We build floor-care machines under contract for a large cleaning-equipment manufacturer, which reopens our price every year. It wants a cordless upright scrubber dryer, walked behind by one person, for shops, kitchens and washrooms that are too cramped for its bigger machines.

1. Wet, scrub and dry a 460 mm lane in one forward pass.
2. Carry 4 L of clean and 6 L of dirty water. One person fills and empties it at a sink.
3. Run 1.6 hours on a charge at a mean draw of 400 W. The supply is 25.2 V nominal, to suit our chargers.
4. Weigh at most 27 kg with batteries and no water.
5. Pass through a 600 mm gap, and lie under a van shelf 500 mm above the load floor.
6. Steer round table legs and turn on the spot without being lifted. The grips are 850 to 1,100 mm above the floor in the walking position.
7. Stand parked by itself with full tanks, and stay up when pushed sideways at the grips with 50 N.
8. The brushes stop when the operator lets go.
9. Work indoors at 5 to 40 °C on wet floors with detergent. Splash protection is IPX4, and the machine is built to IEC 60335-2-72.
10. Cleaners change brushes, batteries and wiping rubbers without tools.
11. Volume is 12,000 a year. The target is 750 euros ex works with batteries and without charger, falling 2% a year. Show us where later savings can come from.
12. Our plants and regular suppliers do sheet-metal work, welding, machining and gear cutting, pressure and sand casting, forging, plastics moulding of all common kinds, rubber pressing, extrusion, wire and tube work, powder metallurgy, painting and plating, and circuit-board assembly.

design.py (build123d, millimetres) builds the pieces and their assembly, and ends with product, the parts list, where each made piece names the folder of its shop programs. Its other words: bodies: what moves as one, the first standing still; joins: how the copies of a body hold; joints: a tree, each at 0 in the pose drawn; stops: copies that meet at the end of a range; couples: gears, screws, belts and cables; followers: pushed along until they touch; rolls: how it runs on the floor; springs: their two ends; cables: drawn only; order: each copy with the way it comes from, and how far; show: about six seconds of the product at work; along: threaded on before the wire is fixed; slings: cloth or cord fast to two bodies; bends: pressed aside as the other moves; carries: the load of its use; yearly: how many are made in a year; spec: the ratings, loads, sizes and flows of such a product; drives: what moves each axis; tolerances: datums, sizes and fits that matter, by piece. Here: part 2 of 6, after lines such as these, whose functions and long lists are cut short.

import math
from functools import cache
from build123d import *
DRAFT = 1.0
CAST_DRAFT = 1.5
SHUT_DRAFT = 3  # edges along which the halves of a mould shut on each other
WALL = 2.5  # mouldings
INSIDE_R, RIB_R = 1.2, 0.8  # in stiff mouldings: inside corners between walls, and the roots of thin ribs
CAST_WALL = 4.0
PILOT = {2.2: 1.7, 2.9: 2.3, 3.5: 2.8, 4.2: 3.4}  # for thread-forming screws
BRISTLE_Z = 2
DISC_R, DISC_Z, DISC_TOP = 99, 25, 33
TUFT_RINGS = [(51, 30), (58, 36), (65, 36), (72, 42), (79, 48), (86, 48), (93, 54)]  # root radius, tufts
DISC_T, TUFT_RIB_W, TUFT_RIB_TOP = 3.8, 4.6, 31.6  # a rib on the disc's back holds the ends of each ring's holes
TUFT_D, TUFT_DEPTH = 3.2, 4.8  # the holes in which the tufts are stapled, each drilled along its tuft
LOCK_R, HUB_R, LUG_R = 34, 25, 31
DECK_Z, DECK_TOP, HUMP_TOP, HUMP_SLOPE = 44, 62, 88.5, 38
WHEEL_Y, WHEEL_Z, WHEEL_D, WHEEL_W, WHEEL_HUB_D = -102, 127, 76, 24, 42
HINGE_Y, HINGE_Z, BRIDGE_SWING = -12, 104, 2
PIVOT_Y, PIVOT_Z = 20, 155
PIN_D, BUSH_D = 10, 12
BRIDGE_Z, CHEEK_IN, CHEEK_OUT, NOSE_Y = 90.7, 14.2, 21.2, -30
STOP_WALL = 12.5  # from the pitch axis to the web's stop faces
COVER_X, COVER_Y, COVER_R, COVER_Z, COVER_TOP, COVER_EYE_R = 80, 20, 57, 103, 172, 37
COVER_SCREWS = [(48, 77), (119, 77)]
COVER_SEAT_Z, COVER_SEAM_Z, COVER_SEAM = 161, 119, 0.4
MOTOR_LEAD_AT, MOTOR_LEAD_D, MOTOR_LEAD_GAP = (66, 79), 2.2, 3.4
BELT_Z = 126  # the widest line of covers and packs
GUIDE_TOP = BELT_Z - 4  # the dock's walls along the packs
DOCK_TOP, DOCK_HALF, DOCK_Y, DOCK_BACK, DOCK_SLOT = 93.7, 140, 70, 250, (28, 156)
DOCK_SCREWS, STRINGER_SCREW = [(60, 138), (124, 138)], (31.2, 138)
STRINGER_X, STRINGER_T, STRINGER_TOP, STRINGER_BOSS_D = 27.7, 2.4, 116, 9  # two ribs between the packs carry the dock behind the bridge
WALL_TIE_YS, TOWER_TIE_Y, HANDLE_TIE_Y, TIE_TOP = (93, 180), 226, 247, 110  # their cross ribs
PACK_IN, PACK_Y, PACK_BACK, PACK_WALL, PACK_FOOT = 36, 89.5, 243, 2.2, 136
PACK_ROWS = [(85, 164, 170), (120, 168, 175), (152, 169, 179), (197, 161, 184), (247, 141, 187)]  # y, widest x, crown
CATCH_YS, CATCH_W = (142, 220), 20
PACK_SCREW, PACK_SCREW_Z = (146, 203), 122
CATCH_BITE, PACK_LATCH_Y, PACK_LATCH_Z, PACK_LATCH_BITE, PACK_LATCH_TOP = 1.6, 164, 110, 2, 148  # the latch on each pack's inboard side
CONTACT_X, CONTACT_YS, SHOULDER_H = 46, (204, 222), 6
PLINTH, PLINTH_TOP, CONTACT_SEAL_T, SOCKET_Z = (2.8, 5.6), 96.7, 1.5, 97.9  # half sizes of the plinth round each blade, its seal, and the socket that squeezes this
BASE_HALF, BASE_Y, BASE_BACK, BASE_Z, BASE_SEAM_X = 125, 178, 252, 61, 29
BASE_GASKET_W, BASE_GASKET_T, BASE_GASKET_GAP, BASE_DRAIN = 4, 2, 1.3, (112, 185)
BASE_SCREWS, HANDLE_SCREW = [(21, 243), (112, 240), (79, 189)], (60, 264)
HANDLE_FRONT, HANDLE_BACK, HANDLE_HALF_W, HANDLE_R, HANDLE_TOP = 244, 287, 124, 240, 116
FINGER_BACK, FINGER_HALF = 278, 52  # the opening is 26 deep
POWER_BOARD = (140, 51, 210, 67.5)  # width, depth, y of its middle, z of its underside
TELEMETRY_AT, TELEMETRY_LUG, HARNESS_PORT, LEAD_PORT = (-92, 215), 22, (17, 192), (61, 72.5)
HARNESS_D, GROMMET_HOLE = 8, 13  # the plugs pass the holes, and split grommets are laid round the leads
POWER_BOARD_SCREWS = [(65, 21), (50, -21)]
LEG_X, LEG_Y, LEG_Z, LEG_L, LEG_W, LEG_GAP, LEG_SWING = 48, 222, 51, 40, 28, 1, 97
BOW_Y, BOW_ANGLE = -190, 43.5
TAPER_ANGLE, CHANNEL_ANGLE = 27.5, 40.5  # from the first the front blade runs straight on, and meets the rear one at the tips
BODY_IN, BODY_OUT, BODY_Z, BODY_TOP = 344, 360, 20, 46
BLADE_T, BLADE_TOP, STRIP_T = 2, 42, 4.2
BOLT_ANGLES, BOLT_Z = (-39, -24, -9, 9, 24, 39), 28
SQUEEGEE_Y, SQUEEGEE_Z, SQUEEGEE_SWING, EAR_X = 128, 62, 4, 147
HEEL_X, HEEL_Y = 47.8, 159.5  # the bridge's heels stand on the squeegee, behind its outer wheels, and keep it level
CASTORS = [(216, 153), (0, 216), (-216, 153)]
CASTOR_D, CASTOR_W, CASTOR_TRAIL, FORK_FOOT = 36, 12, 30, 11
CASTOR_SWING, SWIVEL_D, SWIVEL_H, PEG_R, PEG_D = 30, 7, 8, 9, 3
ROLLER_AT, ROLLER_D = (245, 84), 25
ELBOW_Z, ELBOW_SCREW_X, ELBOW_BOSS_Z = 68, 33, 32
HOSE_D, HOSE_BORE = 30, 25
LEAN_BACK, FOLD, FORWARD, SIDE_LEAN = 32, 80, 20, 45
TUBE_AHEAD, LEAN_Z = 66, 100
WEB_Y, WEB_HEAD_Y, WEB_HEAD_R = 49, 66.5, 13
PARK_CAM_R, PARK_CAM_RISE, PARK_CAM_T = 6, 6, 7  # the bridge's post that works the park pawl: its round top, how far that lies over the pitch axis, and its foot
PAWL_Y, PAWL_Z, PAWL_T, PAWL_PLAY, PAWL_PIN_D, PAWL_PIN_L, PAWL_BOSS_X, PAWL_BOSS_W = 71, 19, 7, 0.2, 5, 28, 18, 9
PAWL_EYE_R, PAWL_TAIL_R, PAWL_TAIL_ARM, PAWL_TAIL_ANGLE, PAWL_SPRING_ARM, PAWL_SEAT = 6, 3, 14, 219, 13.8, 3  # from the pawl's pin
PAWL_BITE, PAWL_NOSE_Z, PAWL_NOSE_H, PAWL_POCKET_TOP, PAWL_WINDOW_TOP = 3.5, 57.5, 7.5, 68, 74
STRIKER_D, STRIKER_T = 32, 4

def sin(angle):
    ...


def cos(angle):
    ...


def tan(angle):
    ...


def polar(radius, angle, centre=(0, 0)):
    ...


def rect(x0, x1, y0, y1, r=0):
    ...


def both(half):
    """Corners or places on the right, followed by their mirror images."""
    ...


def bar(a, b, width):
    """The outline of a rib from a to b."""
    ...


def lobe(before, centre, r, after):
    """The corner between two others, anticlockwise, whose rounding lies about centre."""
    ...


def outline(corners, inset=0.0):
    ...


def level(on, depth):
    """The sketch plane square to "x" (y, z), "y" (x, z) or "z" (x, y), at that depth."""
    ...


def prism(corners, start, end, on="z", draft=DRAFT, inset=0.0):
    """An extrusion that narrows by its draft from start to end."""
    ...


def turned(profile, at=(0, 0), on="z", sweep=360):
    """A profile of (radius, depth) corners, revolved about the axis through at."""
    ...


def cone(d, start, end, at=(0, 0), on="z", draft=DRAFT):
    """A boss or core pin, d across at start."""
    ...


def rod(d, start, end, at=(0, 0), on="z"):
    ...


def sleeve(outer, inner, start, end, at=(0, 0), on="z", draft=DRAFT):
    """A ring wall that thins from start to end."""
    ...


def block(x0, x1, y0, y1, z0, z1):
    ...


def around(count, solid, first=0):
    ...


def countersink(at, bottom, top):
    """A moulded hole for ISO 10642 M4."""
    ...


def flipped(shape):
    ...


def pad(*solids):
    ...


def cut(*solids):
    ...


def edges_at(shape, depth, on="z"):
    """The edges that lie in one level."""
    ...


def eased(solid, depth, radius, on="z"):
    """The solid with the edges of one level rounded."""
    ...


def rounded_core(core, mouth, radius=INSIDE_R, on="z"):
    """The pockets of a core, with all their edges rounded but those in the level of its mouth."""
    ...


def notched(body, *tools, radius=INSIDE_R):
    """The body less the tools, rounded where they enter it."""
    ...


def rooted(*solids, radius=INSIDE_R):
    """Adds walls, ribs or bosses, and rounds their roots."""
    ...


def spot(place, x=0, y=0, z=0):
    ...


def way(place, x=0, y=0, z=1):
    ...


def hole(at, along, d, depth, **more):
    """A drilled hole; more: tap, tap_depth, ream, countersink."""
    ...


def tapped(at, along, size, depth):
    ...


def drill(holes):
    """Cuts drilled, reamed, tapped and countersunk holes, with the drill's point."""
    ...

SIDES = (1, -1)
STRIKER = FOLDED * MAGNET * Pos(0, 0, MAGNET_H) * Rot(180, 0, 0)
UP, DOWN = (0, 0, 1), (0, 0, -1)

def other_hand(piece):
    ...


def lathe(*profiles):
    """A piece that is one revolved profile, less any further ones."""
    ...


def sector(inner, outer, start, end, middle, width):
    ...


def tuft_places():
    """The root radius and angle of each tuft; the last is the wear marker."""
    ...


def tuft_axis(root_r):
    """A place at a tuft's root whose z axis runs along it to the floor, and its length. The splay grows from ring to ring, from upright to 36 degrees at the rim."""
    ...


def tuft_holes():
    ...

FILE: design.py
@cache
def disc_moulding():
    with BuildPart() as disc:
        pad(turned([(LOCK_R - 0.03, DISC_Z), (DISC_R - 2.2, DISC_Z), (DISC_R - 2, DISC_Z - 1.2), (DISC_R, DISC_Z - 1.2), (DISC_R, DISC_Z + 1), (DISC_R - 0.2, DISC_Z + DISC_T, 1), (48, DISC_Z + DISC_T), (46, DISC_Z + 3),
                    (LOCK_R + 2.8, DISC_Z + 3), (LOCK_R + 2.6, DISC_TOP), (LOCK_R + 0.1, DISC_TOP), (LOCK_R - 0.03, DISC_Z + 3)]))
        ends = [spot(tuft_axis(r)[0], z=0.7 - TUFT_DEPTH)[0] for r, _ in TUFT_RINGS]
        pad(*[sleeve(2 * r + TUFT_RIB_W, 2 * r - TUFT_RIB_W, DISC_Z + DISC_T - 0.5, TUFT_RIB_TOP) for r in ends])
        pad(*around(12, prism(bar((LOCK_R + 2, 0), (ends[0], 0), 2), DISC_Z + 2, DISC_TOP - 2.3), 15))
        cut(*around(3, block(LOCK_R - 1, LOCK_R + 4, -2.1, 2.1, DISC_TOP - 3, DISC_TOP + 1)))
        cut(*around(3, sector(41.5, 45.5, DISC_Z, DISC_Z + 3, 0, 24)), *around(3, rod(2.5, DISC_Z, DISC_Z + 3, (39.5, 0)), 60))
    return disc.part


@cache
def make_brush_disc():
    with BuildPart() as disc:
        add(disc_moulding())
        drill(tuft_holes())
    return disc.part


@cache
def tuft(root_r):
    """One straight bundle of bristles, folded into its hole and trimmed level."""
    at, length = tuft_axis(root_r)
    r, fold = TUFT_D / 2 + 0.01, 0.3 - TUFT_DEPTH
    return (at * turned([(0, fold), (r, fold), (r, 1.5), (r + (length + 3) * tan(4.4), length + 4.5), (0, length + 4.5)])) & block(0, 130, -10, 10, BRISTLE_Z, DISC_TOP)


@cache
def make_bristles():
    """All blue tufts of a brush."""
    with BuildPart() as bristles:
        pad(*[Rot(0, 0, a) * tuft(r) for r, a in tuft_places()[:-1]])
    return bristles.part


@cache
def make_wear_tuft():
    with BuildPart() as marker:
        pad(tuft(TUFT_RINGS[-1][0]))
    return marker.part


# ---------------------------------------------------------------- transport wheels

BEARING_GAP = 10  # between the two 608 bearings


@cache
def make_wheel_hub():
    r, half = WHEEL_HUB_D / 2, WHEEL_W / 2
    with BuildPart() as hub:
        side = [(10.1, BEARING_GAP / 2), (10.955, BEARING_GAP / 2), (10.955, half), (13.3, half), (13.5, 1.2), (r - 2.4, 1.2), (r - 2.2, half - 1), (r - 0.2, half - 1), (r, 1.5), (r + 3, 1.5)]
        pad(turned([(10, 0), *side, *[(x, -z) for x, z in reversed(side)]]))
        spoke = prism(bar((13, 0), (r - 2, 3.5), 2.2), 0, half - 2)
        pad(*around(8, spoke), *around(8, spoke.mirror(Plane.XY)))
    return hub.part


@cache
def make_tyre():
    r, half = WHEEL_HUB_D / 2, WHEEL_W / 2
    with BuildPart() as tyre:
        with BuildSketch(Plane.XZ):
            with BuildLine():
                Polyline((r + 2, half), (r - 0.2, half - 1), (r, 1.5), (r + 3, 1.5), (r + 3, -1.5), (r, -1.5), (r - 0.2, 1 - half), (r + 2, -half))
                EllipticalCenterArc((r + 2, 0), WHEEL_D / 2 - r - 2, half, start_angle=-90, arc_size=180)
            make_face()
        revolve(axis=Axis.Z)
    return tyre.part


AXLE_PROFILE = [(0, 3.5), (3.6, 3.5), (3.99, 4), (3.99, 4 + WHEEL_W), (6, 4 + WHEEL_W), (6, 6 + WHEEL_W), (5, 7 + WHEEL_W), (0, 7 + WHEEL_W)]
AXLE_HOLES = [tapped((0, 0, AXLE_PROFILE[0][1]), UP, 5, 10)]


@cache
def make_wheel_axle():
    with BuildPart() as axle:
        pad(turned(AXLE_PROFILE))
        drill(AXLE_HOLES)
    return axle.part

# ---------------------------------------------------------------- bridge

def fold_line(y):
    """The height at which the web's back lies half a degree past the fold, so that the magnet lands first."""
    return PIVOT_Z - (STOP_WALL - (y - PIVOT_Y) * cos(FOLD + 0.5)) / sin(FOLD + 0.5)


STOP_Y = PIVOT_Y + STOP_WALL
STOP_FOOT_Y = HINGE_Y + (BRIDGE_Z - HUMP_TOP) / sin(BRIDGE_SWING)
EAR_Z = BODY_TOP + 10 * sin(SQUEEGEE_SWING) - (SQUEEGEE_Z - BODY_TOP) * (1 - cos(SQUEEGEE_SWING))


def rail_relief():
    """Its front edge is the bridge's rear stop."""
    return prism([(STOP_FOOT_Y, BRIDGE_Z - 1), (STOP_FOOT_Y, BRIDGE_Z), (STOP_FOOT_Y + 8, BRIDGE_Z + 2.5), (76, BRIDGE_Z + 2.5), (84, BRIDGE_Z), (84, BRIDGE_Z - 1)], -27, 27, "x", 0)


def bridge_rail():
    plan = prism([(CHEEK_IN, NOSE_Y), (CHEEK_OUT, NOSE_Y), (CHEEK_OUT, 44, 10), (25, 62, 10), (25, 150), (19, 150), (19, 62, 10), (CHEEK_IN, 44, 10)], BRIDGE_Z, 170)
    side = prism([(NOSE_Y - 1, BRIDGE_Z), (NOSE_Y - 1, 98), (HINGE_Y - 9, HINGE_Z + 11, 10), (PIVOT_Y - 11.3, HINGE_Z + 11, 3), (PIVOT_Y - 10.5, PIVOT_Z + 11, 10), (PIVOT_Y + 11, PIVOT_Z + 11, 10), (PIVOT_Y + 11.5, fold_line(PIVOT_Y + 11.5)),
                  (STOP_Y + 6, fold_line(STOP_Y + 6)), (58, 117, 15), (151, 101), (151, BRIDGE_Z)], 0, 30, "x", 0)
    return (plan & side) - rail_relief()


def bridge_wing():
    """One side of the platform, with its ribs, screw bosses, heel and the ear for the squeegee."""
    plan = [(19, 88), (40, 88, 4), (40, 70, 6), (56, 70, 6), (56, 88, 4), (111, 88, 4), (111, 70, 6), (127, 70, 6), (127, 104, 6), (EAR_X, 112, 3), (EAR_X, 150, 3), (19, 150)]
    plate = prism(plan, BRIDGE_Z, BRIDGE_Z - 3.5, draft=CAST_DRAFT)
    ribs = [prism(rect(31, EAR_X - 2, y, y + 3.6), BRIDGE_Z - 3, BRIDGE_Z - 15, draft=2.5) for y in (113, 145.5)]
    ribs += [prism(rect(x, x + 3.6, 90, 148), BRIDGE_Z - 3, BRIDGE_Z - 13, draft=2.5) for x in (HEEL_X - 1.8, DOCK_SCREWS[1][0] - 1.8)]
    bosses = [cone(9.5, BRIDGE_Z - 3, BRIDGE_Z - depth, at, draft=3) for places, depth in ((COVER_SCREWS, 8), ([*DOCK_SCREWS, STRINGER_SCREW], 15)) for at in places]
    ear = prism(rect(EAR_X - 7.2, EAR_X - 0.2, 110, 152), BRIDGE_Z - 3, 40) & prism([(113, BRIDGE_Z), (149, BRIDGE_Z), (SQUEEGEE_Y + 10, EAR_Z), (SQUEEGEE_Y - 10, EAR_Z)], 130, 150, "x", 0)
    heel = prism(rect(HEEL_X - 2.7, HEEL_X + 2.7, 130, HEEL_Y + 4, 1), BRIDGE_Z, BODY_TOP) & prism([(132, BRIDGE_Z), (170, BRIDGE_Z), (170, BODY_TOP), (HEEL_Y - 3, BODY_TOP), (132, BRIDGE_Z - 13)], 40, 60, "x", 0)
    return plate.fuse(*ribs, *bosses, ear, heel)


def park_cam():
    """A round-topped post between the cheeks. It holds the park pawl out at work, and lets it in at both ends of the pitch; greased."""
    top = (PIVOT_Y, PIVOT_Z + PARK_CAM_RISE)
    foot, knee, root = (PIVOT_Y - PARK_CAM_R - (top[1] - BRIDGE_Z) * tan(DRAFT), BRIDGE_Z), (PIVOT_Y + 8, PIVOT_Z - 2, 8), STOP_Y + 3
    return prism([foot, (root, BRIDGE_Z), (root, fold_line(root) - 1), knee, lobe(knee, top, PARK_CAM_R, foot)], -10, 10, "x", 0) & prism(rect(-PARK_CAM_T / 2, PARK_CAM_T / 2, 0, 50), BRIDGE_Z, 170)


@cache
def bridge_casting():
    wall = prism(rect(-17, 17, STOP_Y - (PIVOT_Z - 20 - BRIDGE_Z) * tan(DRAFT), STOP_Y + 6), BRIDGE_Z, PIVOT_Z) & prism([(20, BRIDGE_Z), (45, BRIDGE_Z), (45, fold_line(45)), (20, fold_line(20))], -18, 18, "x", 0)
    with BuildPart() as bridge:
        pad(bridge_rail(), flipped(bridge_rail()), wall, park_cam())
        pad(bridge_wing(), flipped(bridge_wing()), prism(rect(-21, 21, 122, 150), BRIDGE_Z, BRIDGE_Z - 3.5, draft=CAST_DRAFT))
        pad(*[prism(rect(-21, 21, y, y + 4), BRIDGE_Z, BRIDGE_Z + 10, draft=3) for y in (123, 145)])
    return bridge.part

EAR_FACE = EAR_X - 0.2 - (BRIDGE_Z - 3 - SQUEEGEE_Z) * tan(DRAFT)


def bridge_holes():
    return [*[hole((CHEEK_OUT - (z - BRIDGE_Z) * tan(DRAFT), y, z), (-1, 0, 0), PIN_D - 0.2, 45, ream=PIN_D - 0.02, countersink=PIN_D + 1.2) for y, z in ((HINGE_Y, HINGE_Z), (PIVOT_Y, PIVOT_Z))],
            *[tapped((*at, BRIDGE_Z), DOWN, 4, 11) for at in both(COVER_SCREWS)], *[tapped((*at, BRIDGE_Z), DOWN, 4, 10.5) for at in both([*DOCK_SCREWS, STRINGER_SCREW])],
            *[tapped((s * EAR_FACE, SQUEEGEE_Y, SQUEEGEE_Z), (-s, 0, 0), 5, 9) for s in SIDES]]


@cache
def make_bridge():
    with BuildPart() as bridge:
        add(bridge_casting())
        drill(bridge_holes())
    return bridge.part


# ---------------------------------------------------------------- motor covers, dock and packs

def pack_crown(wide, crown):
    return [(PACK_IN - 0.2, BELT_Z - 6), (wide + 0.4, BELT_Z - 6), (wide - 0.6, BELT_Z + 8, 11), (131, crown - 3, 9), (85, crown + 2, 300), (PACK_IN + 1.5, crown - 5, 8)]


def pack_keel(wide, foot=3):
    return [(PACK_IN - 0.2, BELT_Z + 6), (wide + 0.4, BELT_Z + 6), (wide - 0.4, BELT_Z - 6, 6), (PACK_FOOT + 0.4, 110, 5), (PACK_FOOT, DOCK_TOP, foot), (PACK_IN + 1, DOCK_TOP, foot)]


def lofted(sections, inset):
    return Solid.make_loft([level("y", y) * outline(corners, inset) for y, corners in sections])


def cover_form(inset):
    """The motor cover's drum and the flare that leads to the pack."""
    drum = eased(cone(2 * (COVER_R - inset), COVER_Z - 1, COVER_TOP - inset, (COVER_X, COVER_Y)), COVER_TOP - inset, 4 - inset)
    front = [(27, BELT_Z - 6), (135, BELT_Z - 6), (134, BELT_Z + 8, 11), (126, 162, 9), (85, 168, 250), (28.5, 162, 8)]
    flare = lofted([(COVER_Y, front), (PACK_Y + 1, pack_crown(PACK_ROWS[0][1] + 1, PACK_ROWS[0][2] + 1))], inset)
    return drum + (flare & prism(rect(0, 200, COVER_Y + 8.3, 100), BELT_Z - 7, 180, inset=inset))


COVER_EDGE = [(-70, COVER_Z), (27, COVER_Z), (28, BELT_Z + 0.2), (PACK_Y - 2, BELT_Z + 0.2), (PACK_Y - 2 + (180 - BELT_Z) * tan(SHUT_DRAFT), 180), (130, 180)]


def cover_slot():
    """Clears the pitch pin, under the cover's tab."""
    return prism(rect(14, 34, COVER_Y - 13.7, COVER_Y + 9.5), COVER_Z - 2, COVER_TOP - 3.5, draft=SHUT_DRAFT)


@cache
def make_right_motor_cover():
    centre = (COVER_X, COVER_Y)
    with BuildPart() as cover:
        pad(cover_form(0), cone(2 * (COVER_R + COVER_SEAM), COVER_Z - 1, COVER_SEAM_Z, centre))
        cut(cover_form(WALL))
        pad(*[cone(15, 175, COVER_SEAT_Z - WALL, at, draft=3) & cover_form(1) for at in COVER_SCREWS])
        cut(*[cone(10, 175, COVER_SEAT_Z, at, draft=2) for at in COVER_SCREWS], *[rod(4.5, 150, 165, at) for at in COVER_SCREWS])
        pad(prism(rect(21.5, 31, COVER_Y - 10, COVER_Y + 5, 1), COVER_TOP - 3.5, COVER_TOP - 1, draft=3))
        cut(cone(2 * COVER_EYE_R, COVER_TOP + 1, COVER_TOP - 5, centre, draft=3))
        cut(prism([*COVER_EDGE, (130, 90), (-70, 90)], 0, 180, "x", 0), cover_slot())
    return cover.part


def base_form(inset):
    """The tub under a cover's flare."""
    front = [(26.8, BELT_Z + 6), (137.4, BELT_Z + 6), (137, BELT_Z - 6, 6), (135, 110, 5), (134.6, DOCK_TOP, 3), (28, DOCK_TOP, 3)]
    return lofted([(COVER_Y + 5, front), (PACK_Y + 1, pack_keel(PACK_ROWS[0][1] + 1))], inset) & prism(rect(0, 200, 0, PACK_Y - 0.8), BELT_Z + 5, DOCK_TOP - 1, inset=inset)


BASE_EDGE = [(-70, DOCK_TOP), (28.2, DOCK_TOP), (28.2 + (BELT_Z - DOCK_TOP) * tan(SHUT_DRAFT), BELT_Z), (130, BELT_Z)]


@cache
def make_right_cover_base():
    with BuildPart() as base:
        pad(base_form(0))
        cut(base_form(WALL))
        cut(prism([*BASE_EDGE, (130, 140), (-70, 140)], 0, 200, "x", 0), cone(102.2, 130, DOCK_TOP - 1, (COVER_X - 1, COVER_Y)))
        pad(*[cone(11.2, DOCK_TOP + 1, COVER_SEAT_Z - WALL, at, draft=0.8) for at in COVER_SCREWS])
        cut(*[cone(6.4, DOCK_TOP, COVER_SEAT_Z, at, draft=0.8) for at in COVER_SCREWS], rod(12, DOCK_TOP, 100, MOTOR_LEAD_AT))
    return base.part


@cache
def make_left_motor_cover():
    return other_hand(make_right_motor_cover())


@cache
def make_left_cover_base():
    return other_hand(make_right_cover_base())


def arch(back, half, front, corner):
    """An outline whose rear edge is an arc of the handle's radius."""
    slope = math.degrees(math.asin((half - 2 * corner) / HANDLE_R))
    apex = back + HANDLE_R * (1 / cos(slope) - 1)
    return both([(0, apex, HANDLE_R), (half, apex - half * tan(slope), corner), (half, front)])


HANDLE_ARCH, HANDLE_GAP = arch(HANDLE_BACK, HANDLE_HALF_W, HANDLE_FRONT, 4), arch(FINGER_BACK, FINGER_HALF, HANDLE_FRONT - 6, 9)


def handle_form(inset):
    top = HANDLE_TOP - inset
    grip = prism(HANDLE_ARCH, BRIDGE_Z - (inset > 0), top, inset=inset)
    return (grip if inset else eased(grip, top, 3.5)) - prism(HANDLE_GAP, BRIDGE_Z - 2, HANDLE_TOP + 1, draft=-DRAFT, inset=-inset)


def base_line(inset=0):
    return rect(inset - BASE_HALF, BASE_HALF - inset, BASE_Y + inset, BASE_BACK - inset, 5 - inset)


def blade_places():
    return [(s * CONTACT_X, y) for s in SIDES for y in CONTACT_YS]


def plinth_line(x=0, y=0):
    return rect(x - PLINTH[0], x + PLINTH[0], y - PLINTH[1], y + PLINTH[1], 1.5)


def tower_form(inset):
    """The post between the packs that carries the magnet's steel disc."""
    y = STRIKER.position.Y
    return prism(rect(-18.5, 18.5, y - 18.5, BASE_BACK, 6), BRIDGE_Z - (inset > 0), 200, inset=inset) - STRIKER * block(-40, 40, -40, 40, -STRIKER_T - 1.2 * inset, 60)


def stringer(s):
    """It takes the pull of magnet and handle past the pack latch to the bridge, and is low enough for the latch to open."""
    return prism(bar((s * STRINGER_X, PACK_Y), (s * STRINGER_X, DOCK_BACK), STRINGER_T), DOCK_TOP - 1, STRINGER_TOP, draft=0.5)


def stringer_ties(s):
    """Cross ribs to the guide wall, the tower and the handle."""
    tower, wall = 17, PACK_IN - 1.5
    spans = [*[(STRINGER_X, wall, y) for y in WALL_TIE_YS], (tower, wall, TOWER_TIE_Y), (tower, FINGER_HALF + 1.5, HANDLE_TIE_Y)]
    return [prism(bar((s * a, y), (s * b, y), STRINGER_T), DOCK_TOP - 1, TIE_TOP, draft=0.5) for a, b, y in spans]


BLADE_SCREWS = both([(CONTACT_X, sum(CONTACT_YS) / 2)])
DOCK_HOLES = [hole(spot(STRIKER, z=-STRIKER_T), way(STRIKER, z=-1), 5.5, 5)]


@cache
def dock_moulding():
    (slot, slot_end), narrow = DOCK_SLOT, STRINGER_X - STRINGER_T / 2 - 1
    plan = [(narrow, slot_end, 4), (narrow, PACK_Y - 2), (slot, PACK_Y - 5), (slot, DOCK_Y), (133, DOCK_Y, 4), (DOCK_HALF, PACK_Y, 4), (DOCK_HALF, DOCK_BACK - 3, 3)]
    with BuildPart() as dock:
        pad(prism(both(plan), BRIDGE_Z, DOCK_TOP, draft=2), prism(base_line(), BRIDGE_Z, DOCK_TOP, draft=2))
        pad(handle_form(0))
        fillet(edges(Select.NEW).filter_by(lambda edge: edge.center().Y < HANDLE_FRONT + 0.1 and edge.center().Z > DOCK_TOP - 0.1), RIB_R)
        webs = [prism(rect(x - 0.9, x + 0.9, FINGER_BACK - 5, HANDLE_BACK + 5), HANDLE_TOP, BRIDGE_Z - 2, draft=0.5) for x in (-30, -10, 10, 30)]
        seat = prism(rect(-140, 140, BASE_BACK - WALL, BASE_BACK), BRIDGE_Z - 2, HANDLE_TOP, draft=-0.5)  # the wall on which the base's gasket bears
        cut(*rounded_core(handle_form(WALL).cut(*webs, seat), BRIDGE_Z - 1, 1))
        pad(*[cone(6.6, HANDLE_TOP - 2, BRIDGE_Z, at, draft=0.5) for at in both([HANDLE_SCREW])])
        cut(*[cone(PILOT[3.5], BRIDGE_Z, HANDLE_TOP - 4, at, draft=0.5) for at in both([HANDLE_SCREW])])
        rooted(prism(base_line(), BRIDGE_Z + 1, BRIDGE_Z - 5, inset=-2.8).cut(prism(base_line(), BRIDGE_Z - 5, BRIDGE_Z + 1, inset=-0.9), block(-140, 140, BASE_BACK - 8, 260, 80, 100)), radius=RIB_R)  # a lip that sheds water past the gasket
        pad(*[prism(plinth_line(*at), DOCK_TOP - 1, PLINTH_TOP) for at in blade_places()])
        pad(tower_form(0))
        cut(*rounded_core(tower_form(WALL), BRIDGE_Z - 1))
        pad(*[prism(rect(s * 4.15, s * 5.7, DOCK_BACK - 40, BASE_BACK), STRIKER.position.Z, STRIKER.position.Z - 13, draft=0.6) & tower_form(1) for s in SIDES])  # holds the nut
        rooted(*[prism(rect(s * (PACK_IN - 3), s * (PACK_IN + 0.1), a, b), DOCK_TOP - 1, GUIDE_TOP, draft=0.7) for s in SIDES for a, b in ((PACK_Y, PACK_LATCH_Y - 12), (PACK_LATCH_Y + 12, DOCK_BACK))])
        pad(*[prism(rect(s * (PACK_IN - 1), s * (PACK_IN + 0.8), y - 6, y + 6), DOCK_TOP - 1, DOCK_TOP + 6) for s in SIDES for y in CATCH_YS])  # keep the pack under its catches
        pad(*[prism(rect(s * (PACK_FOOT + 0.25), s * (DOCK_HALF - 0.3), a, b), DOCK_TOP - 1, DOCK_TOP + 5) for s in SIDES for a, b in ((PACK_Y + 1, CATCH_YS[0] - 13), (CATCH_YS[0] + 13, CATCH_YS[1] - 13))])
        pad(*[prism(rect(s * 133, s * 143.5, y - 13, y + 13, 1.5), BRIDGE_Z, DOCK_TOP, draft=2) for s in SIDES for y in CATCH_YS])
        cut(*[block(*sorted((s * (PACK_IN - 3.2), s * (PACK_IN - 0.2))), PACK_LATCH_Y - CATCH_W / 2, PACK_LATCH_Y + CATCH_W / 2, BRIDGE_Z, DOCK_TOP) for s in SIDES],
            *[block(*sorted((s * 137, s * 140)), y - CATCH_W / 2, y + CATCH_W / 2, BRIDGE_Z, DOCK_TOP) for s in SIDES for y in CATCH_YS])
        rooted(*[rib for s in SIDES for rib in (stringer(s), *stringer_ties(s))], radius=RIB_R)
        pad(*[cone(STRINGER_BOSS_D, DOCK_TOP - 1, GUIDE_TOP, at, draft=0.5) for at in both([STRINGER_SCREW])],
            *[cone(9, BRIDGE_Z, BRIDGE_Z - 12, at, draft=2) for at in both(BASE_SCREWS)], *[cone(7, BRIDGE_Z, BRIDGE_Z - SHOULDER_H, at, draft=2) for at in BLADE_SCREWS])
        cut(*[cone(4.5, BRIDGE_Z, GUIDE_TOP, at, draft=-0.5) for at in both([STRINGER_SCREW])],
            *[cone(PILOT[4.2], BRIDGE_Z - 12, BRIDGE_Z + 1, at, draft=0.5) for at in both(BASE_SCREWS)], *[cone(PILOT[2.9], BRIDGE_Z - SHOULDER_H, DOCK_TOP - 0.9, at, draft=0.5) for at in BLADE_SCREWS])
        cut(*[rod(4.5, BRIDGE_Z, DOCK_TOP, at) for at in both(COVER_SCREWS)], *[countersink(at, BRIDGE_Z, DOCK_TOP) for at in both(DOCK_SCREWS)], rod(GROMMET_HOLE, BRIDGE_Z, DOCK_TOP, HARNESS_PORT))
        cut(*[block(x - 0.75, x + 0.75, y - 4, y + 4, BRIDGE_Z, PLINTH_TOP) for x, y in blade_places()], *[rod(12, BRIDGE_Z, DOCK_TOP, at) for at in both([MOTOR_LEAD_AT])])
    return dock.part


@cache
def make_dock():
    with BuildPart() as dock:
        add(dock_moulding())
        drill(DOCK_HOLES)
    return dock.part


@cache
def make_handle_cover():
    """It shuts the dock's hollow handle from below."""
    with BuildPart() as cover:
        pad(prism(HANDLE_ARCH, BRIDGE_Z, BRIDGE_Z - WALL, draft=3, inset=0.3))
        cut(prism(HANDLE_GAP, BRIDGE_Z - WALL, BRIDGE_Z, draft=3, inset=-0.4), prism(rect(-140, 140, 200, BASE_BACK + 0.5), BRIDGE_Z - WALL, BRIDGE_Z, draft=3))
        cut(*[rod(3.9, BRIDGE_Z - WALL, BRIDGE_Z, at) for at in both([HANDLE_SCREW])])
    return cover.part


def base_box(inset):
    return eased(prism(base_line(), BRIDGE_Z + (inset > 0), BASE_Z + inset, inset=inset), BASE_Z + inset, 3 - inset)


def power_board_screws():
    return [(x, POWER_BOARD[2] + y) for x, y in both(POWER_BOARD_SCREWS)]


def telemetry_screws():
    return [(TELEMETRY_AT[0], TELEMETRY_AT[1] + s * TELEMETRY_LUG) for s in SIDES]


@cache
def base_moulding():
    floor = BASE_Z + WALL
    with BuildPart() as base:
        pad(base_box(0))
        cut(block(-140, 140, 170, 260, BRIDGE_Z - BASE_GASKET_GAP, BRIDGE_Z + 1))
        pad(*[cone(6.5, BASE_Z + 1, BASE_Z - 2.5, at, draft=3) for at in both([BASE_DRAIN])])  # drains with a drip edge, low both at work and when parked
        cut(*[cone(2.5, floor + 1, BASE_Z - 3, at) for at in both([BASE_DRAIN])])
        cut(base_box(WALL), *[prism(rect(x - 0.5, x + 0.5, BASE_Y + 4, DOCK_BACK - 2), BASE_Z, BASE_Z + 0.5, draft=5) for x in (BASE_SEAM_X, -BASE_SEAM_X)])
        pad(*[cone(14.5, floor - 1, BRIDGE_Z - 12, at, draft=2) for at in both(BASE_SCREWS)], *[cone(6.5, floor - 1, POWER_BOARD[3], at, draft=2) for at in power_board_screws() + telemetry_screws()])
        cut(*[cone(9.8, BASE_Z, BRIDGE_Z - 12 - WALL, at, draft=2) for at in both(BASE_SCREWS)], *[rod(4.6, BASE_Z, BRIDGE_Z, at) for at in both(BASE_SCREWS)])
        cut(*[cone(PILOT[2.9], POWER_BOARD[3], BASE_Z + 1, at, draft=0.5) for at in power_board_screws() + telemetry_screws()])
        lug = prism([(LEG_X - 9, BASE_Z + 1), (LEG_X - 7, LEG_Z - 7, 6), (LEG_X + 7, LEG_Z - 7, 6), (LEG_X + 9, BASE_Z + 1)], LEG_Y - 20, LEG_Y + 20, "y", 0)
        pad(*[lug & prism(rect(30, 70, LEG_Y + s * (LEG_W / 2 + gap), LEG_Y + s * (LEG_W / 2 + gap + 3.8)), BASE_Z + 1, 40) for s, gap in zip(SIDES, (LEG_GAP, 0.02))])
    return base.part


BASE_HOLES = [hole((LEG_X, LEG_Y - LEG_W / 2 - 4, LEG_Z), (0, 1, 0), 4.8, LEG_W + 10, ream=4.95), *[hole((x, BASE_Y, z), (0, 1, 0), GROMMET_HOLE, 4) for x, z in both([LEAD_PORT])]]
LEG_HOLES = [hole((0, -LEG_W / 2, 0), (0, 1, 0), 4.8, LEG_W + 2, ream=5.05), hole((LEG_L, 0, LEG_Z - BASE_Z), UP, 4.8, 22, ream=4.95)]


@cache
def make_dock_base():
    with BuildPart() as base:
        add(base_moulding())
        drill(BASE_HOLES)
    return base.part


@cache
def make_base_gasket():
    """Closed-cell foam, squeezed by a third when the base's bosses meet the dock's."""
    with BuildPart() as gasket:
        pad(prism(base_line(), 0, BASE_GASKET_T, draft=0))
        cut(prism(base_line(BASE_GASKET_W), 0, BASE_GASKET_T, draft=0))
    return gasket.part


@cache
def leg_moulding():
    """The drive support: a fork that folds down past centre, onto its heel, and holds the squeegee off the floor."""
    r, low, high = BASE_Z - LEG_Z, tan(90 - LEG_SWING / 2), tan(LEG_SWING / 2)
    side = [(-r * low, -r, 0.5), (LEG_L + 8, -r, 1), (LEG_L + 8, 3 - r), (14, 3 - r, 2), (14, r - 3, 2), (LEG_L + 8, r - 3), (LEG_L + 8, r, 1), (-r * high, r, r)]
    with BuildPart() as leg:
        for s in SIDES:
            pad(prism(side, 0, s * LEG_W / 2, "y", 0.5))
            pocket = prism([((3 - r) * low, 3 - r, 1.5), (11, 3 - r, 1.5), (11, r - 3, 1.5), ((3 - r) * high, r - 3, r - 3)], s * LEG_W / 2, s * 1.5, "y", 0.5)
            cut(eased(pocket - cone(9.6, 0, s * LEG_W / 2, on="y", draft=0.7), s * 1.5, 1, "y"))
            cut(cone(4.6, s * LEG_W / 2, 0, on="y", draft=0.7))
    return leg.part


@cache
def make_support_leg():
    with BuildPart() as leg:
        add(leg_moulding())
        drill(LEG_HOLES)
    return leg.part


@cache
def make_leg_knob():
    """The yellow grip by which the leg's pin is drawn."""
    with BuildPart() as knob:
        pad(eased(prism(rect(-7.5, 7.5, -4.2, 4.2, 1.5), 0, 8), 8, 1))
        cut(rod(4.91, 0, 6), *[prism(rect(s * 4, s * 5.9, -2.4, 2.4, 0.5), 0, 6) for s in SIDES])
    return knob.part


def pack_room(body, grip, mouth):
    """The room in one half of a pack, rounded along its end walls and round its grip."""
    ends = [edge for face in body.faces().filter_by(GeomType.PLANE) if abs(face.normal_at().Y) > 0.9 for edge in face.edges() - edges_at(face, mouth)]
    return notched(body.fillet(PACK_WALL / 2, ends), grip, radius=PACK_WALL / 2)


def pack_top_form(inset):
    body = lofted([(y, pack_crown(wide, crown)) for y, wide, crown in PACK_ROWS], inset) & prism(rect(0, 200, PACK_Y, PACK_BACK), BELT_Z - (inset > 0), 200, draft=CAST_DRAFT, inset=inset)
    grip = prism([(140, 102, 6), (156, 102, 6), (156, 150, 200), (151, 190, 6), (137, 190, 6), (140, 150, 200)], 190, BELT_Z + 9 - inset, draft=1.5, inset=-0.8 - inset)
    grip = eased(grip, BELT_Z + 9 - inset, 3 + inset)
    return pack_room(body, grip, BELT_Z - 1) if inset == PACK_WALL else body - grip


@cache
def make_right_pack_shell():
    with BuildPart() as shell:
        pad(pack_top_form(0))
        cut(pack_top_form(PACK_WALL))
        pad(cone(7, 170, BELT_Z, PACK_SCREW, draft=0.6) & pack_top_form(1))
        cut(cone(PILOT[2.9] + 0.1, BELT_Z, BELT_Z + 22, PACK_SCREW, draft=0.5))
    return shell.part


def pack_base_form(inset):
    """Its finger recess lies under that of the shell."""
    body = lofted([(y, pack_keel(wide, max(3, inset + 1.5))) for y, wide, _ in PACK_ROWS], inset) & prism(rect(0, 200, PACK_Y, PACK_BACK), BELT_Z + (inset > 0), DOCK_TOP - 1, inset=inset)
    grip = prism([(144, 102, 4), (156, 102, 4), (156, 150, 200), (153, 186, 4), (143, 186, 4), (144, 150, 200)], 109, BELT_Z - 3.5 + inset, draft=1.5, inset=-inset)
    grip = eased(grip, BELT_Z - 3.5 + inset, 2 + inset)
    return pack_room(body, grip, BELT_Z + 1) if inset == PACK_WALL else body - grip


CATCH_Z = 103
CELL_D, CELL_PITCH, CELL_H = 18.5, 19, 67  # 18650 cells of 3.5 Ah; over holders and weld strips
CELL_BOX = (52, 129, 99.5, 233.5)
PACK_LOCATORS = [*[rect(x - 1, x + 1, *ends) for x in (62, 118) for ends in ((PACK_Y, PACK_Y + 6), (PACK_BACK - 6, PACK_BACK))], rect(PACK_IN, PACK_IN + 6, 179, 181), rect(157, 170, 179, 181)]  # ribs that centre the shell


def pack_grooves():
    """For the two catches outboard, and the latch inboard."""
    groove = lambda y, z, high, start, end: prism(rect(y - CATCH_W / 2 - 1, y + CATCH_W / 2 + 1, z, z + high), start, end, "x", 1.5)
    return [*[groove(y, CATCH_Z, 4.8, PACK_FOOT + 1, PACK_FOOT - CATCH_BITE) for y in CATCH_YS], groove(PACK_LATCH_Y, PACK_LATCH_Z, 6.2, PACK_IN - 0.5, PACK_IN + PACK_LATCH_BITE + 0.6)]


@cache
def make_right_pack_base():
    floor, (x0, x1, y0, y1) = DOCK_TOP + PACK_WALL, CELL_BOX
    with BuildPart() as base:
        pad(pack_base_form(0))
        cut(pack_base_form(PACK_WALL))
        pad(*[prism(rect(x - 0.8, x + 0.8, y - 12, y + 12), floor - 1, floor + 8) for x in (x0 - 1, x1 + 1) for y in (125, 170)])
        pad(*[prism(rect(70, 110, y - 0.8, y + 0.8), floor - 1, floor + 8) for y in (y0 - 1, y1 + 1)])
        for rib in PACK_LOCATORS:
            pad(prism(rib, floor - 1, BELT_Z, draft=0.6) & pack_base_form(1), prism(rib, BELT_Z - 1, BELT_Z + 3, inset=0.4) & pack_top_form(PACK_WALL + 0.15))
        pad(prism(rect(CONTACT_X - 5.4, CONTACT_X + 5.4, CONTACT_YS[0] - 8, CONTACT_YS[1] + 8, 1), floor - 1, SOCKET_Z))
        cut(*[prism(plinth_line(CONTACT_X, y), DOCK_TOP, SOCKET_Z, inset=-0.5) for y in CONTACT_YS])
        pad(*[prism(rect(PACK_FOOT - 3.6, PACK_FOOT - 1, y - 13, y + 13), floor - 1, CATCH_Z + 6.5, draft=0.6) for y in CATCH_YS])  # the wall behind the grooves
        pad(prism(rect(PACK_IN + 2, PACK_IN + 4.5, PACK_LATCH_Y - 13, PACK_LATCH_Y + 13), floor - 1, PACK_LATCH_Z + 8, draft=0.6))
        pad(cone(11.4, 109, BELT_Z, PACK_SCREW) & pack_base_form(1))
        cut(*pack_grooves(), cone(7, 109, PACK_SCREW_Z, PACK_SCREW), cone(3.2, BELT_Z, PACK_SCREW_Z, PACK_SCREW, draft=0.5))
    return base.part


@cache
def make_left_pack_shell():
    return other_hand(make_right_pack_shell())


@cache
def make_left_pack_base():
    return other_hand(make_right_pack_base())


@cache
def make_cell_block():
    """28 cells 18650 in two holders, with the protection board on top."""
    x, y = (CELL_BOX[1] - CELL_BOX[0]) / 2, (CELL_BOX[3] - CELL_BOX[2]) / 2
    with BuildPart() as cells:
        pad(prism(rect(-x, x, -y, y, 4), 0, 7, draft=0), prism(rect(-x, x, -y, y, 4), CELL_H - 7, CELL_H, draft=0), block(-22, 22, -35, 55, CELL_H, CELL_H + 3))
        pad(*[rod(CELL_D, 7, CELL_H - 7, (CELL_PITCH * (i - 1.5), CELL_PITCH * (k - 3))) for i in range(4) for k in range(7)])
    return cells.part


@cache
def make_pack_socket():
    half = (CONTACT_YS[1] - CONTACT_YS[0]) / 2
    with BuildPart() as socket:
        pad(prism(rect(-5, 5, -half - 7, half + 7, 1), 0, 14, draft=0))
        cut(*[block(-0.75, 0.75, y - 4.2, y + 4.2, 0, 12) for y in (-half, half)])
    return socket.part


BLADE_OUTLINE = both([(3.4, -SHOULDER_H - 7.1, 1), (3.4, -SHOULDER_H), (5, -SHOULDER_H, 0.4), (5, 0), (4.02, 0), (4.02, PLINTH_TOP - BRIDGE_Z), (3.9, 9), (3.9, 17.5, 1.5)])
CONTACT_T, TAB_HOLE = 1.5, (2.2, -SHOULDER_H - 3.6)
SEAL_SLOT = rect(-0.65, 0.65, -3.85, 3.85)


@cache
def make_contact_blade():
    """A blade for the pack above the dock's plinth, an eye below it into which a lead of 2.5 mm2 is soldered; a washer under its shoulder takes the push of the pack."""
    with BuildPart() as blade:
        pad(prism(BLADE_OUTLINE, 0, CONTACT_T, draft=0))
        cut(rod(TAB_HOLE[0], 0, CONTACT_T, (0, TAB_HOLE[1])))
    return blade.part


@cache
def make_contact_seal():
    """It hugs a blade, and the pack's socket squeezes it onto the plinth."""
    with BuildPart() as seal:
        pad(prism(plinth_line(), 0, CONTACT_SEAL_T, draft=0))
        cut(prism(SEAL_SLOT, 0, CONTACT_SEAL_T, draft=0))
    return seal.part


CATCH_FOOT = [(-0.02, -2.4), (3.02, -2.4), (3.02, 0), (4, 0), (4, 0.8)]  # welded into a slot of the dock, in which the mark of its gate lies sunk


def catch(leaf):
    with BuildPart() as piece:
        pad(*[prism([*CATCH_FOOT, *leaf], 0, s * CATCH_W / 2, "y", 0.5) for s in SIDES])
    return piece.part


@cache
def make_pack_catch():
    """A leaf with a barb for the pack's groove and a bow for the thumb."""
    z, tip = CATCH_Z - DOCK_TOP, -0.8 - CATCH_BITE
    return catch([(1.2, 1), (1.2, z + 2), (6, z + 2, 2), (6, 2), (8, 2), (8, z + 4.2, 4), (-0.4, z + 4.2), (tip, z + 0.9), (tip, z + 0.1), (-0.02, z + 0.1)])


@cache
def make_pack_latch():
    """It holds the pack's inboard side down on the blades. 8 N on its lip frees that side, and the pack tips up and out from under its catches."""
    z, top, tip = PACK_LATCH_Z - DOCK_TOP, PACK_LATCH_TOP - DOCK_TOP, -0.5 - PACK_LATCH_BITE
    return catch([(2, 1.6), (2, z), (2.8, z + 3), (2.8, top - 13, 7), (9.6, top - 1.6, 1), (7.2, top, 1), (-0.02, top - 12.2, 10), (-0.02, z + 5.8), (tip, z + 1), (tip, z + 0.1), (-0.02, z + 0.1)])


# ---------------------------------------------------------------- squeegee

BOW = Pos(0, BOW_Y, 0)
FRONT_STRIP, REAR_STRIP = BODY_IN - BLADE_T, BODY_OUT + BLADE_T


def bowed(profile, angle=BOW_ANGLE):
    """A profile (radius, z) swept along the squeegee's arc."""
    return BOW * Rot(0, 0, 90 - angle) * turned(profile, sweep=2 * angle)


def bow_ends(start, end, angle=BOW_ANGLE, draft=DRAFT):
    return prism([(0, BOW_Y), polar(600, 90 - angle, (0, BOW_Y)), polar(600, 90 + angle, (0, BOW_Y))], start, end, draft=draft)


def ahead_of(radius, start, end, draft):
    """All that lies ahead of a face which follows the arc and then runs straight on toward the tips."""
    apex = BOW_Y + radius / cos(TAPER_ANGLE)
    return prism(both([(0, apex, radius), (300, apex - 300 * tan(TAPER_ANGLE)), (300, BOW_Y)]), start, end, draft=draft)


def radial(angle):
    """A place on the squeegee's centre whose y axis points to a bolt."""
    return BOW * Rot(0, 0, -angle)


def on_front(radius, angle):
    """The radius of such a face at that angle."""
    return radius / cos(max(abs(angle) - TAPER_ANGLE, 0))


def bolt_seat(angle):
    """The radius under a bolt's head; the outer ones lie on square pads."""
    return on_front(FRONT_STRIP - STRIP_T, angle) - 1.4 * (abs(angle) > TAPER_ANGLE)


def bolt_holes(start, end):
    """start: the radius at which a hole begins, for each angle."""
    return [hole(spot(radial(a), 0, start(a), BOLT_Z), way(radial(a), 0, 1, 0), 5.5, round(end(a) - start(a) + 1, 1)) for a in BOLT_ANGLES]


PORT_HALF, PORT_Y = 24, BOW_Y + (BODY_IN + BODY_OUT) / 2 - 0.4

@cache
def squeegee_moulding():
    lean = (BODY_TOP - BODY_Z) * tan(0.8)
    with BuildPart() as body:
        pad(bowed([(BODY_IN - 1, BODY_Z), (BODY_OUT, BODY_Z), (BODY_OUT - lean, BODY_TOP), (BODY_IN - 1, BODY_TOP)], BOW_ANGLE + 1) & bow_ends(BODY_Z, BODY_TOP))
        channel = bowed([(BODY_IN, BODY_Z), (BODY_OUT - WALL, BODY_Z), (BODY_OUT - WALL - lean, BODY_TOP - 3, INSIDE_R), (BODY_IN, BODY_TOP - 3)]) & bow_ends(BODY_Z, BODY_TOP, CHANNEL_ANGLE)
        cut(channel & eased(block(-280, 280, 0, 200, BODY_Z, BODY_TOP - 3) - ahead_of(BODY_IN + WALL, BODY_Z, BODY_TOP, -0.8), BODY_TOP - 3, INSIDE_R))
        rooted(*[radial(a) * prism(rect(x - 1, x + 1, BODY_IN + 1, BODY_OUT - 1), BODY_TOP - 2, BOLT_Z - 4, draft=0.6) for a in BOLT_ANGLES for x in (-4.5, 4.5) if abs(a + x / 4) < CHANNEL_ANGLE - 1], radius=RIB_R)
        cut(ahead_of(BODY_IN, BODY_Z, BODY_TOP, -0.8))
        pad(*[cone(8, BODY_TOP - 2, ELBOW_BOSS_Z, (s * ELBOW_SCREW_X, PORT_Y - 1)) for s in SIDES])
        cut(*[cone(PILOT[3.5], BODY_TOP, ELBOW_BOSS_Z - 1, (s * ELBOW_SCREW_X, PORT_Y - 1), draft=0.5) for s in SIDES], prism(rect(-PORT_HALF, PORT_HALF, PORT_Y - 4.6, PORT_Y + 4.6, 3), BODY_TOP - 4, BODY_TOP + 1))
        lug = prism(rect(EAR_X, EAR_X + 4.6, 110, 150), BODY_TOP - 1, 80, draft=0.6) & prism([(SQUEEGEE_Y - 6.8, BODY_TOP - 1), (SQUEEGEE_Y + 6.8, BODY_TOP - 1), (SQUEEGEE_Y + 6.4, SQUEEGEE_Z + 7, 6), (SQUEEGEE_Y - 6.4, SQUEEGEE_Z + 7, 6)], 140, 160, "x", 0)
        pad(lug, flipped(lug))
    return body.part


SQUEEGEE_HOLES = [*bolt_holes(lambda a: on_front(BODY_IN, a), lambda a: BODY_OUT), *[hole((s * (EAR_X + 4.4), SQUEEGEE_Y, SQUEEGEE_Z), (-s, 0, 0), 7.2, 5) for s in SIDES]]


@cache
def make_squeegee_body():
    with BuildPart() as body:
        add(squeegee_moulding())
        drill(SQUEEGEE_HOLES)
    return body.part


NOTCH_ANGLES, NOTCH_W, NOTCH_H = (-35, -28.5, -20, -13, -4.5, 4.5, 13, 20, 28.5, 35), 5, 7
BLADE_ANGLE, BLADE_SLOT = BOW_ANGLE + 0.3, (3, BOLT_Z - 3, BOLT_Z + 6)  # half width, from z, to z: the blades are set 2 lower, so that their lips bend on the floor; drawn straight


def blade_slot(x):
    half, low, high = BLADE_SLOT
    return rect(x - half, x + half, low, high, half - 0.5)


def along_blade(radius, straight_from, angle):
    """A place on a blade that leaves its arc at straight_from, and its distance from the blade's middle."""
    bent = math.copysign(min(abs(angle), straight_from), angle)
    straight = (radius + BLADE_T / 2) * tan(angle - bent)
    return radial(bent) * Pos(straight, 0, 0), math.radians(bent) * (radius + BLADE_T / 2) + straight


def blade(radius, straight_from, notches):
    at = lambda angle: along_blade(radius, straight_from, angle)[0]
    tip = (radius + BLADE_T / 2) * tan(BLADE_ANGLE - straight_from)
    with BuildPart() as strip:
        pad(bowed(rect(radius, radius + BLADE_T, 0, BLADE_TOP), straight_from))
        if tip:
            pad(*[at(s * straight_from) * block(0, s * tip, radius, radius + BLADE_T, 0, BLADE_TOP) for s in SIDES])
        cut(*[at(a) * prism(blade_slot(0), radius - 1, radius + 3, "y", 0) for a in BOLT_ANGLES])
        if notches:
            cut(*[at(a) * block(-NOTCH_W / 2, NOTCH_W / 2, radius - 1, radius + 3, 0, NOTCH_H) for a in notches])
    return strip.part


@cache
def make_front_blade():
    return blade(FRONT_STRIP, TAPER_ANGLE, NOTCH_ANGLES)


@cache
def make_rear_blade():
    return blade(BODY_OUT, BLADE_ANGLE, ())


@cache
def front_strip_moulding():
    with BuildPart() as strip:
        pad(ahead_of(FRONT_STRIP, 15, BODY_TOP, 0.55) & bow_ends(15, BODY_TOP))
        cut(ahead_of(FRONT_STRIP - STRIP_T, 15, BODY_TOP, -0.55))
        chamfer(edges_at(strip.part, BODY_TOP), 0.6)
        pad(*[radial(a) * prism(rect(-6, 6, bolt_seat(a), bolt_seat(a) + 3.6), 15, BOLT_Z + 7, draft=0.55) for a in BOLT_ANGLES if abs(a) > TAPER_ANGLE])
        pad(*[radial(a) * prism(rect(s * 4, s * 6, bolt_seat(a) - 3, bolt_seat(a) + 1), 15, BOLT_Z + 7, draft=0.55) for a in BOLT_ANGLES for s in SIDES])  # hold the bolts' heads
    return strip.part


FRONT_STRIP_HOLES = bolt_holes(bolt_seat, lambda a: on_front(FRONT_STRIP, a))
REAR_STRIP_HOLES = bolt_holes(lambda a: REAR_STRIP, lambda a: REAR_STRIP + STRIP_T)


@cache
def make_front_strip():
    with BuildPart() as strip:
        add(front_strip_moulding())
        drill(FRONT_STRIP_HOLES)
    return strip.part


STRIP_Z, SHELF_Z = 9, 43
CASTOR_PINS = [(x, y - CASTOR_TRAIL) for x, y in CASTORS]
PEG_ANGLE = CASTOR_SWING + math.degrees(math.asin(PEG_D / PEG_R))
FORK_Z = BODY_TOP + 0.15


@cache
def rear_strip_moulding():
    with BuildPart() as strip:
        pad(bowed([(REAR_STRIP, STRIP_Z), (REAR_STRIP + STRIP_T, STRIP_Z), (REAR_STRIP + STRIP_T - 0.45, BODY_TOP), (REAR_STRIP + 0.45, BODY_TOP)], BOW_ANGLE + 1) & bow_ends(STRIP_Z, BODY_TOP))
        outside = BOW * cone(2 * REAR_STRIP + 3, STRIP_Z - 1, 60, draft=0)
        pad(*[cone(12.6, STRIP_Z, BODY_TOP, at, draft=0.6) - outside for at in both([ROLLER_AT])])
        cut(*[cone(6.8, STRIP_Z, BODY_TOP - 10, at, draft=0.6) for at in both([ROLLER_AT])], *[rod(6, BODY_TOP - 11, BODY_TOP, at) for at in both([ROLLER_AT])])
        for x, y in CASTOR_PINS:
            pad(prism(rect(x - 9, x + 9, y - 32, y + 7.5, 7), STRIP_Z, BODY_TOP, draft=0.6) - outside)
            cut(prism(rect(x - 9, x + 9, y - 32, y + 7.5, 7), STRIP_Z, SHELF_Z, draft=0.6, inset=WALL) - BOW * cone(2 * (REAR_STRIP + STRIP_T), STRIP_Z - 1, 60, draft=-0.6))
            pad(*[prism(rect(x + s * 4.1, x + s * 7.5, y - 1, y + 1), SHELF_Z + 1, SHELF_Z - 5, draft=0.6) for s in SIDES])  # hold the nut
            pad(*[rod(PEG_D, BODY_TOP - 1, BODY_TOP + 3, polar(PEG_R, 270 + s * PEG_ANGLE, (x, y))) for s in SIDES])  # the castor's stops
            cut(rod(5.2, SHELF_Z - 1, BODY_TOP, (x, y)))
    return strip.part


@cache
def make_rear_strip():
    with BuildPart() as strip:
        add(rear_strip_moulding())
        drill(REAR_STRIP_HOLES)
    return strip.part


@cache
def make_thumb_nut():
    """A star grip that takes an M5 nut."""
    with BuildPart() as knob:
        pad(cone(12, 0, 8), *around(6, cone(3.6, 0, 8, (5.2, 0)), 0))
        cut(prism([polar(4.6, a) for a in range(0, 360, 60)], 8, 2.5, draft=0.5, inset=-0.04), rod(5.4, 0, 3))
    return knob.part


FORK_EDGE = [(8 - CASTOR_TRAIL, FORK_Z), (8 - CASTOR_TRAIL + (FORK_Z - FORK_FOOT) * tan(SHUT_DRAFT), FORK_FOOT)]


def fork_form(inset):
    """The hood over a wheel, or with an inset the room in it, which is open in front."""
    hood = prism(rect(-CASTOR_W / 2 - 3.6, CASTOR_W / 2 + 3.6, -48, 23, 1.5 + inset), FORK_FOOT - (inset > 0), FORK_Z if inset else 60, inset=inset)
    front = [(-50, 52.7), (-50, 5)] if inset else [(8 - CASTOR_TRAIL, 48), *FORK_EDGE, (0, 5)]
    return hood & prism([(25, 5), (25, 40, 16), *front], -15, 15, "x", 0, inset)


@cache
def fork_moulding():
    """Three ribs carry the hood from the collar."""
    pin, top, collar = -CASTOR_TRAIL, BODY_TOP + 3.7, BODY_TOP + SWIVEL_H - 0.2
    tab = both([(6.4, pin - 6.4, 6.3), (6.4, pin + 0.5), (8.7, pin + 8, 4), (8.7, 6)])
    slope = prism([(pin - 12, 30), (6, 30), (6, 42), (pin + 10, collar, 20), (pin - 12, collar)], -10, 10, "x", 0)
    with BuildPart() as fork:
        pad(fork_form(0), prism(tab, FORK_Z, collar) & slope, prism(rect(-8.78, 8.78, pin + 9, 6), 41, FORK_Z) & slope, prism(rect(-PEG_D / 2, PEG_D / 2, pin - PEG_R - 1.5, pin - 5), FORK_Z, top))
        cut(*[prism(rect(s * 1.1, s * 6, pin + 8, 10, 1), collar + 1, 40) & prism([(pin, top), (pin + 10, top), (10, 42.7), (10, 60), (pin, 60)], -10, 10, "x", 0) for s in SIDES])
        cut(fork_form(WALL), cone(SWIVEL_D + 0.5, collar, FORK_Z, (0, pin)))
    return fork.part


FORK_HOLES = [hole((-10, 0, CASTOR_D / 2), (1, 0, 0), 4.8, 22, ream=4.95)]


@cache
def make_wheel_fork():
    """It swivels on a sleeve; its nose runs between two pegs."""
    with BuildPart() as fork:
        add(fork_moulding())
        drill(FORK_HOLES)
    return fork.part


@cache
def make_squeegee_wheel():
    r, half = CASTOR_D / 2, CASTOR_W / 2
    side = [(2.6, half + 0.5), (5, half + 0.5), (5.2, 1.5), (r - 4, 1.5), (r - 3.8, half), (r - 0.3, half, 2.5)]
    return lathe([*side, (r, 0), *[(p[0], -p[1], *p[2:]) for p in reversed(side)]])


@cache
def make_wall_roller():
    r = ROLLER_D / 2
    return lathe([(3.1, 0), (5.6, 0), (5.7, 7), (7.6, 9.4), (r - 2.9, 9.4), (r - 2.7, 0.5), (r, 0.5), (r - 0.2, 12, 2), (6, 12), (5.8, 9.5), (3.2, 9.5)])


def elbow_form(inset):
    return eased(prism(rect(-PORT_HALF - 3, PORT_HALF + 3, PORT_Y - 9, PORT_Y + 9, 4), BODY_TOP - (inset > 0), ELBOW_Z + 16 - inset, inset=inset), ELBOW_Z + 16 - inset, 3.2 - inset)


ELBOW_END = 114


@cache
def make_suction_elbow():
    with BuildPart() as elbow:
        pad(elbow_form(0), prism(rect(-ELBOW_SCREW_X - 6, ELBOW_SCREW_X + 6, PORT_Y - 9.5, PORT_Y + 9.5, 4), BODY_TOP, BODY_TOP + WALL, draft=2))
        pad(cone(HOSE_BORE + 2.2, PORT_Y - 7, ELBOW_END, (0, ELBOW_Z), "y", 0.6))
        cut(elbow_form(2.3), cone(HOSE_BORE - 3, ELBOW_END, PORT_Y - 4, (0, ELBOW_Z), "y", 0.5), *[rod(3.9, BODY_TOP, BODY_TOP + 3, (s * ELBOW_SCREW_X, PORT_Y - 1)) for s in SIDES])
    return elbow.part


PIN_RELIEF = 1.6
SQUEEGEE_PIN_PROFILE = [(0, -7), (2, -7), (2.5, -6.5), (2.5, -PIN_RELIEF), (1.9, -PIN_RELIEF), (1.9, 0), (3.5, 0), (3.5, 5.6), (5, 5.6), (5, 13.6), (4.6, 14), (0, 14)]


@cache
def make_squeegee_pin():
    return lathe(SQUEEGEE_PIN_PROFILE)


@cache
def make_release_lever():
    """The yellow grip of a squeegee pin."""
    with BuildPart() as lever:
        pad(cone(15, 0, 11), eased(prism(rect(-7, 7, -2, 2, 1.8), 10, 30, draft=1), 30, 1))
        cut(cone(9.94, 0, 8.4, draft=0))
    return lever.part

# ---------------------------------------------------------------- joint

WING_PIN, CORD_POST_H, WING_GROOVES = (28 - (91 - WEB_Y) * tan(0.8), 91, 52), 4, (7, 10, 13)  # three arcs round the cord's post


def web_plan():
    """The web seen from the front."""
    return both([(13.9, -20, 3), (13.9, 15, 12), (28, 42, 12), (28, 68, 12), (WEB_HEAD_R + 0.5, 92, 12), (WEB_HEAD_R + 0.5, LEAN_Z + WEB_HEAD_R + 0.5, WEB_HEAD_R)])


PAWL_SPRING = dict(wire=0.8, outer=7, active_coils=7, free_length=21, fitted_length=14)
PAWL_LEDGE_Z, WEB_PLATE_Y = PAWL_Z + PAWL_SEAT + PAWL_SPRING["fitted_length"], WEB_Y + CAST_WALL


def pawl_channel():
    """The park pawl's way between its bearings and guides, round the ledge for its spring, and through the web's front."""
    half, ledge, sill = PAWL_T / 2 + PAWL_PLAY, PAWL_Y - PAWL_SPRING_ARM + PAWL_SPRING["outer"] / 2 + 0.3, PAWL_NOSE_Z - 1
    side = [(WEB_PLATE_Y, 0), (WEB_PLATE_Y, PAWL_LEDGE_Z), (ledge, PAWL_LEDGE_Z + 0.15), (ledge, PAWL_LEDGE_Z + 3), (WEB_PLATE_Y, PAWL_LEDGE_Z + 3.4), (WEB_PLATE_Y, sill), (WEB_Y - 1, sill + 0.3), (WEB_Y - 1, 90), (90, 90), (90, 0)]
    return prism(rect(-half, half, 5, PAWL_WINDOW_TOP, 0.8), WEB_Y, 85, "y", -DRAFT) & prism(side, -10, 10, "x", 0)


def park_cam_relief():
    """Inside the web's foot, it clears the park cam at the forward stop."""
    side = [(WEB_PLATE_Y + 0.5, -11), (WEB_Y + 1.5, -21), (WEB_Y + 1.5, -23), (WEB_PLATE_Y + 0.5, -23)]
    return prism(rect(-5, 5, -25, 0), WEB_PLATE_Y + 1, WEB_Y, "y", 3) & prism(side, -10, 10, "x", 0)
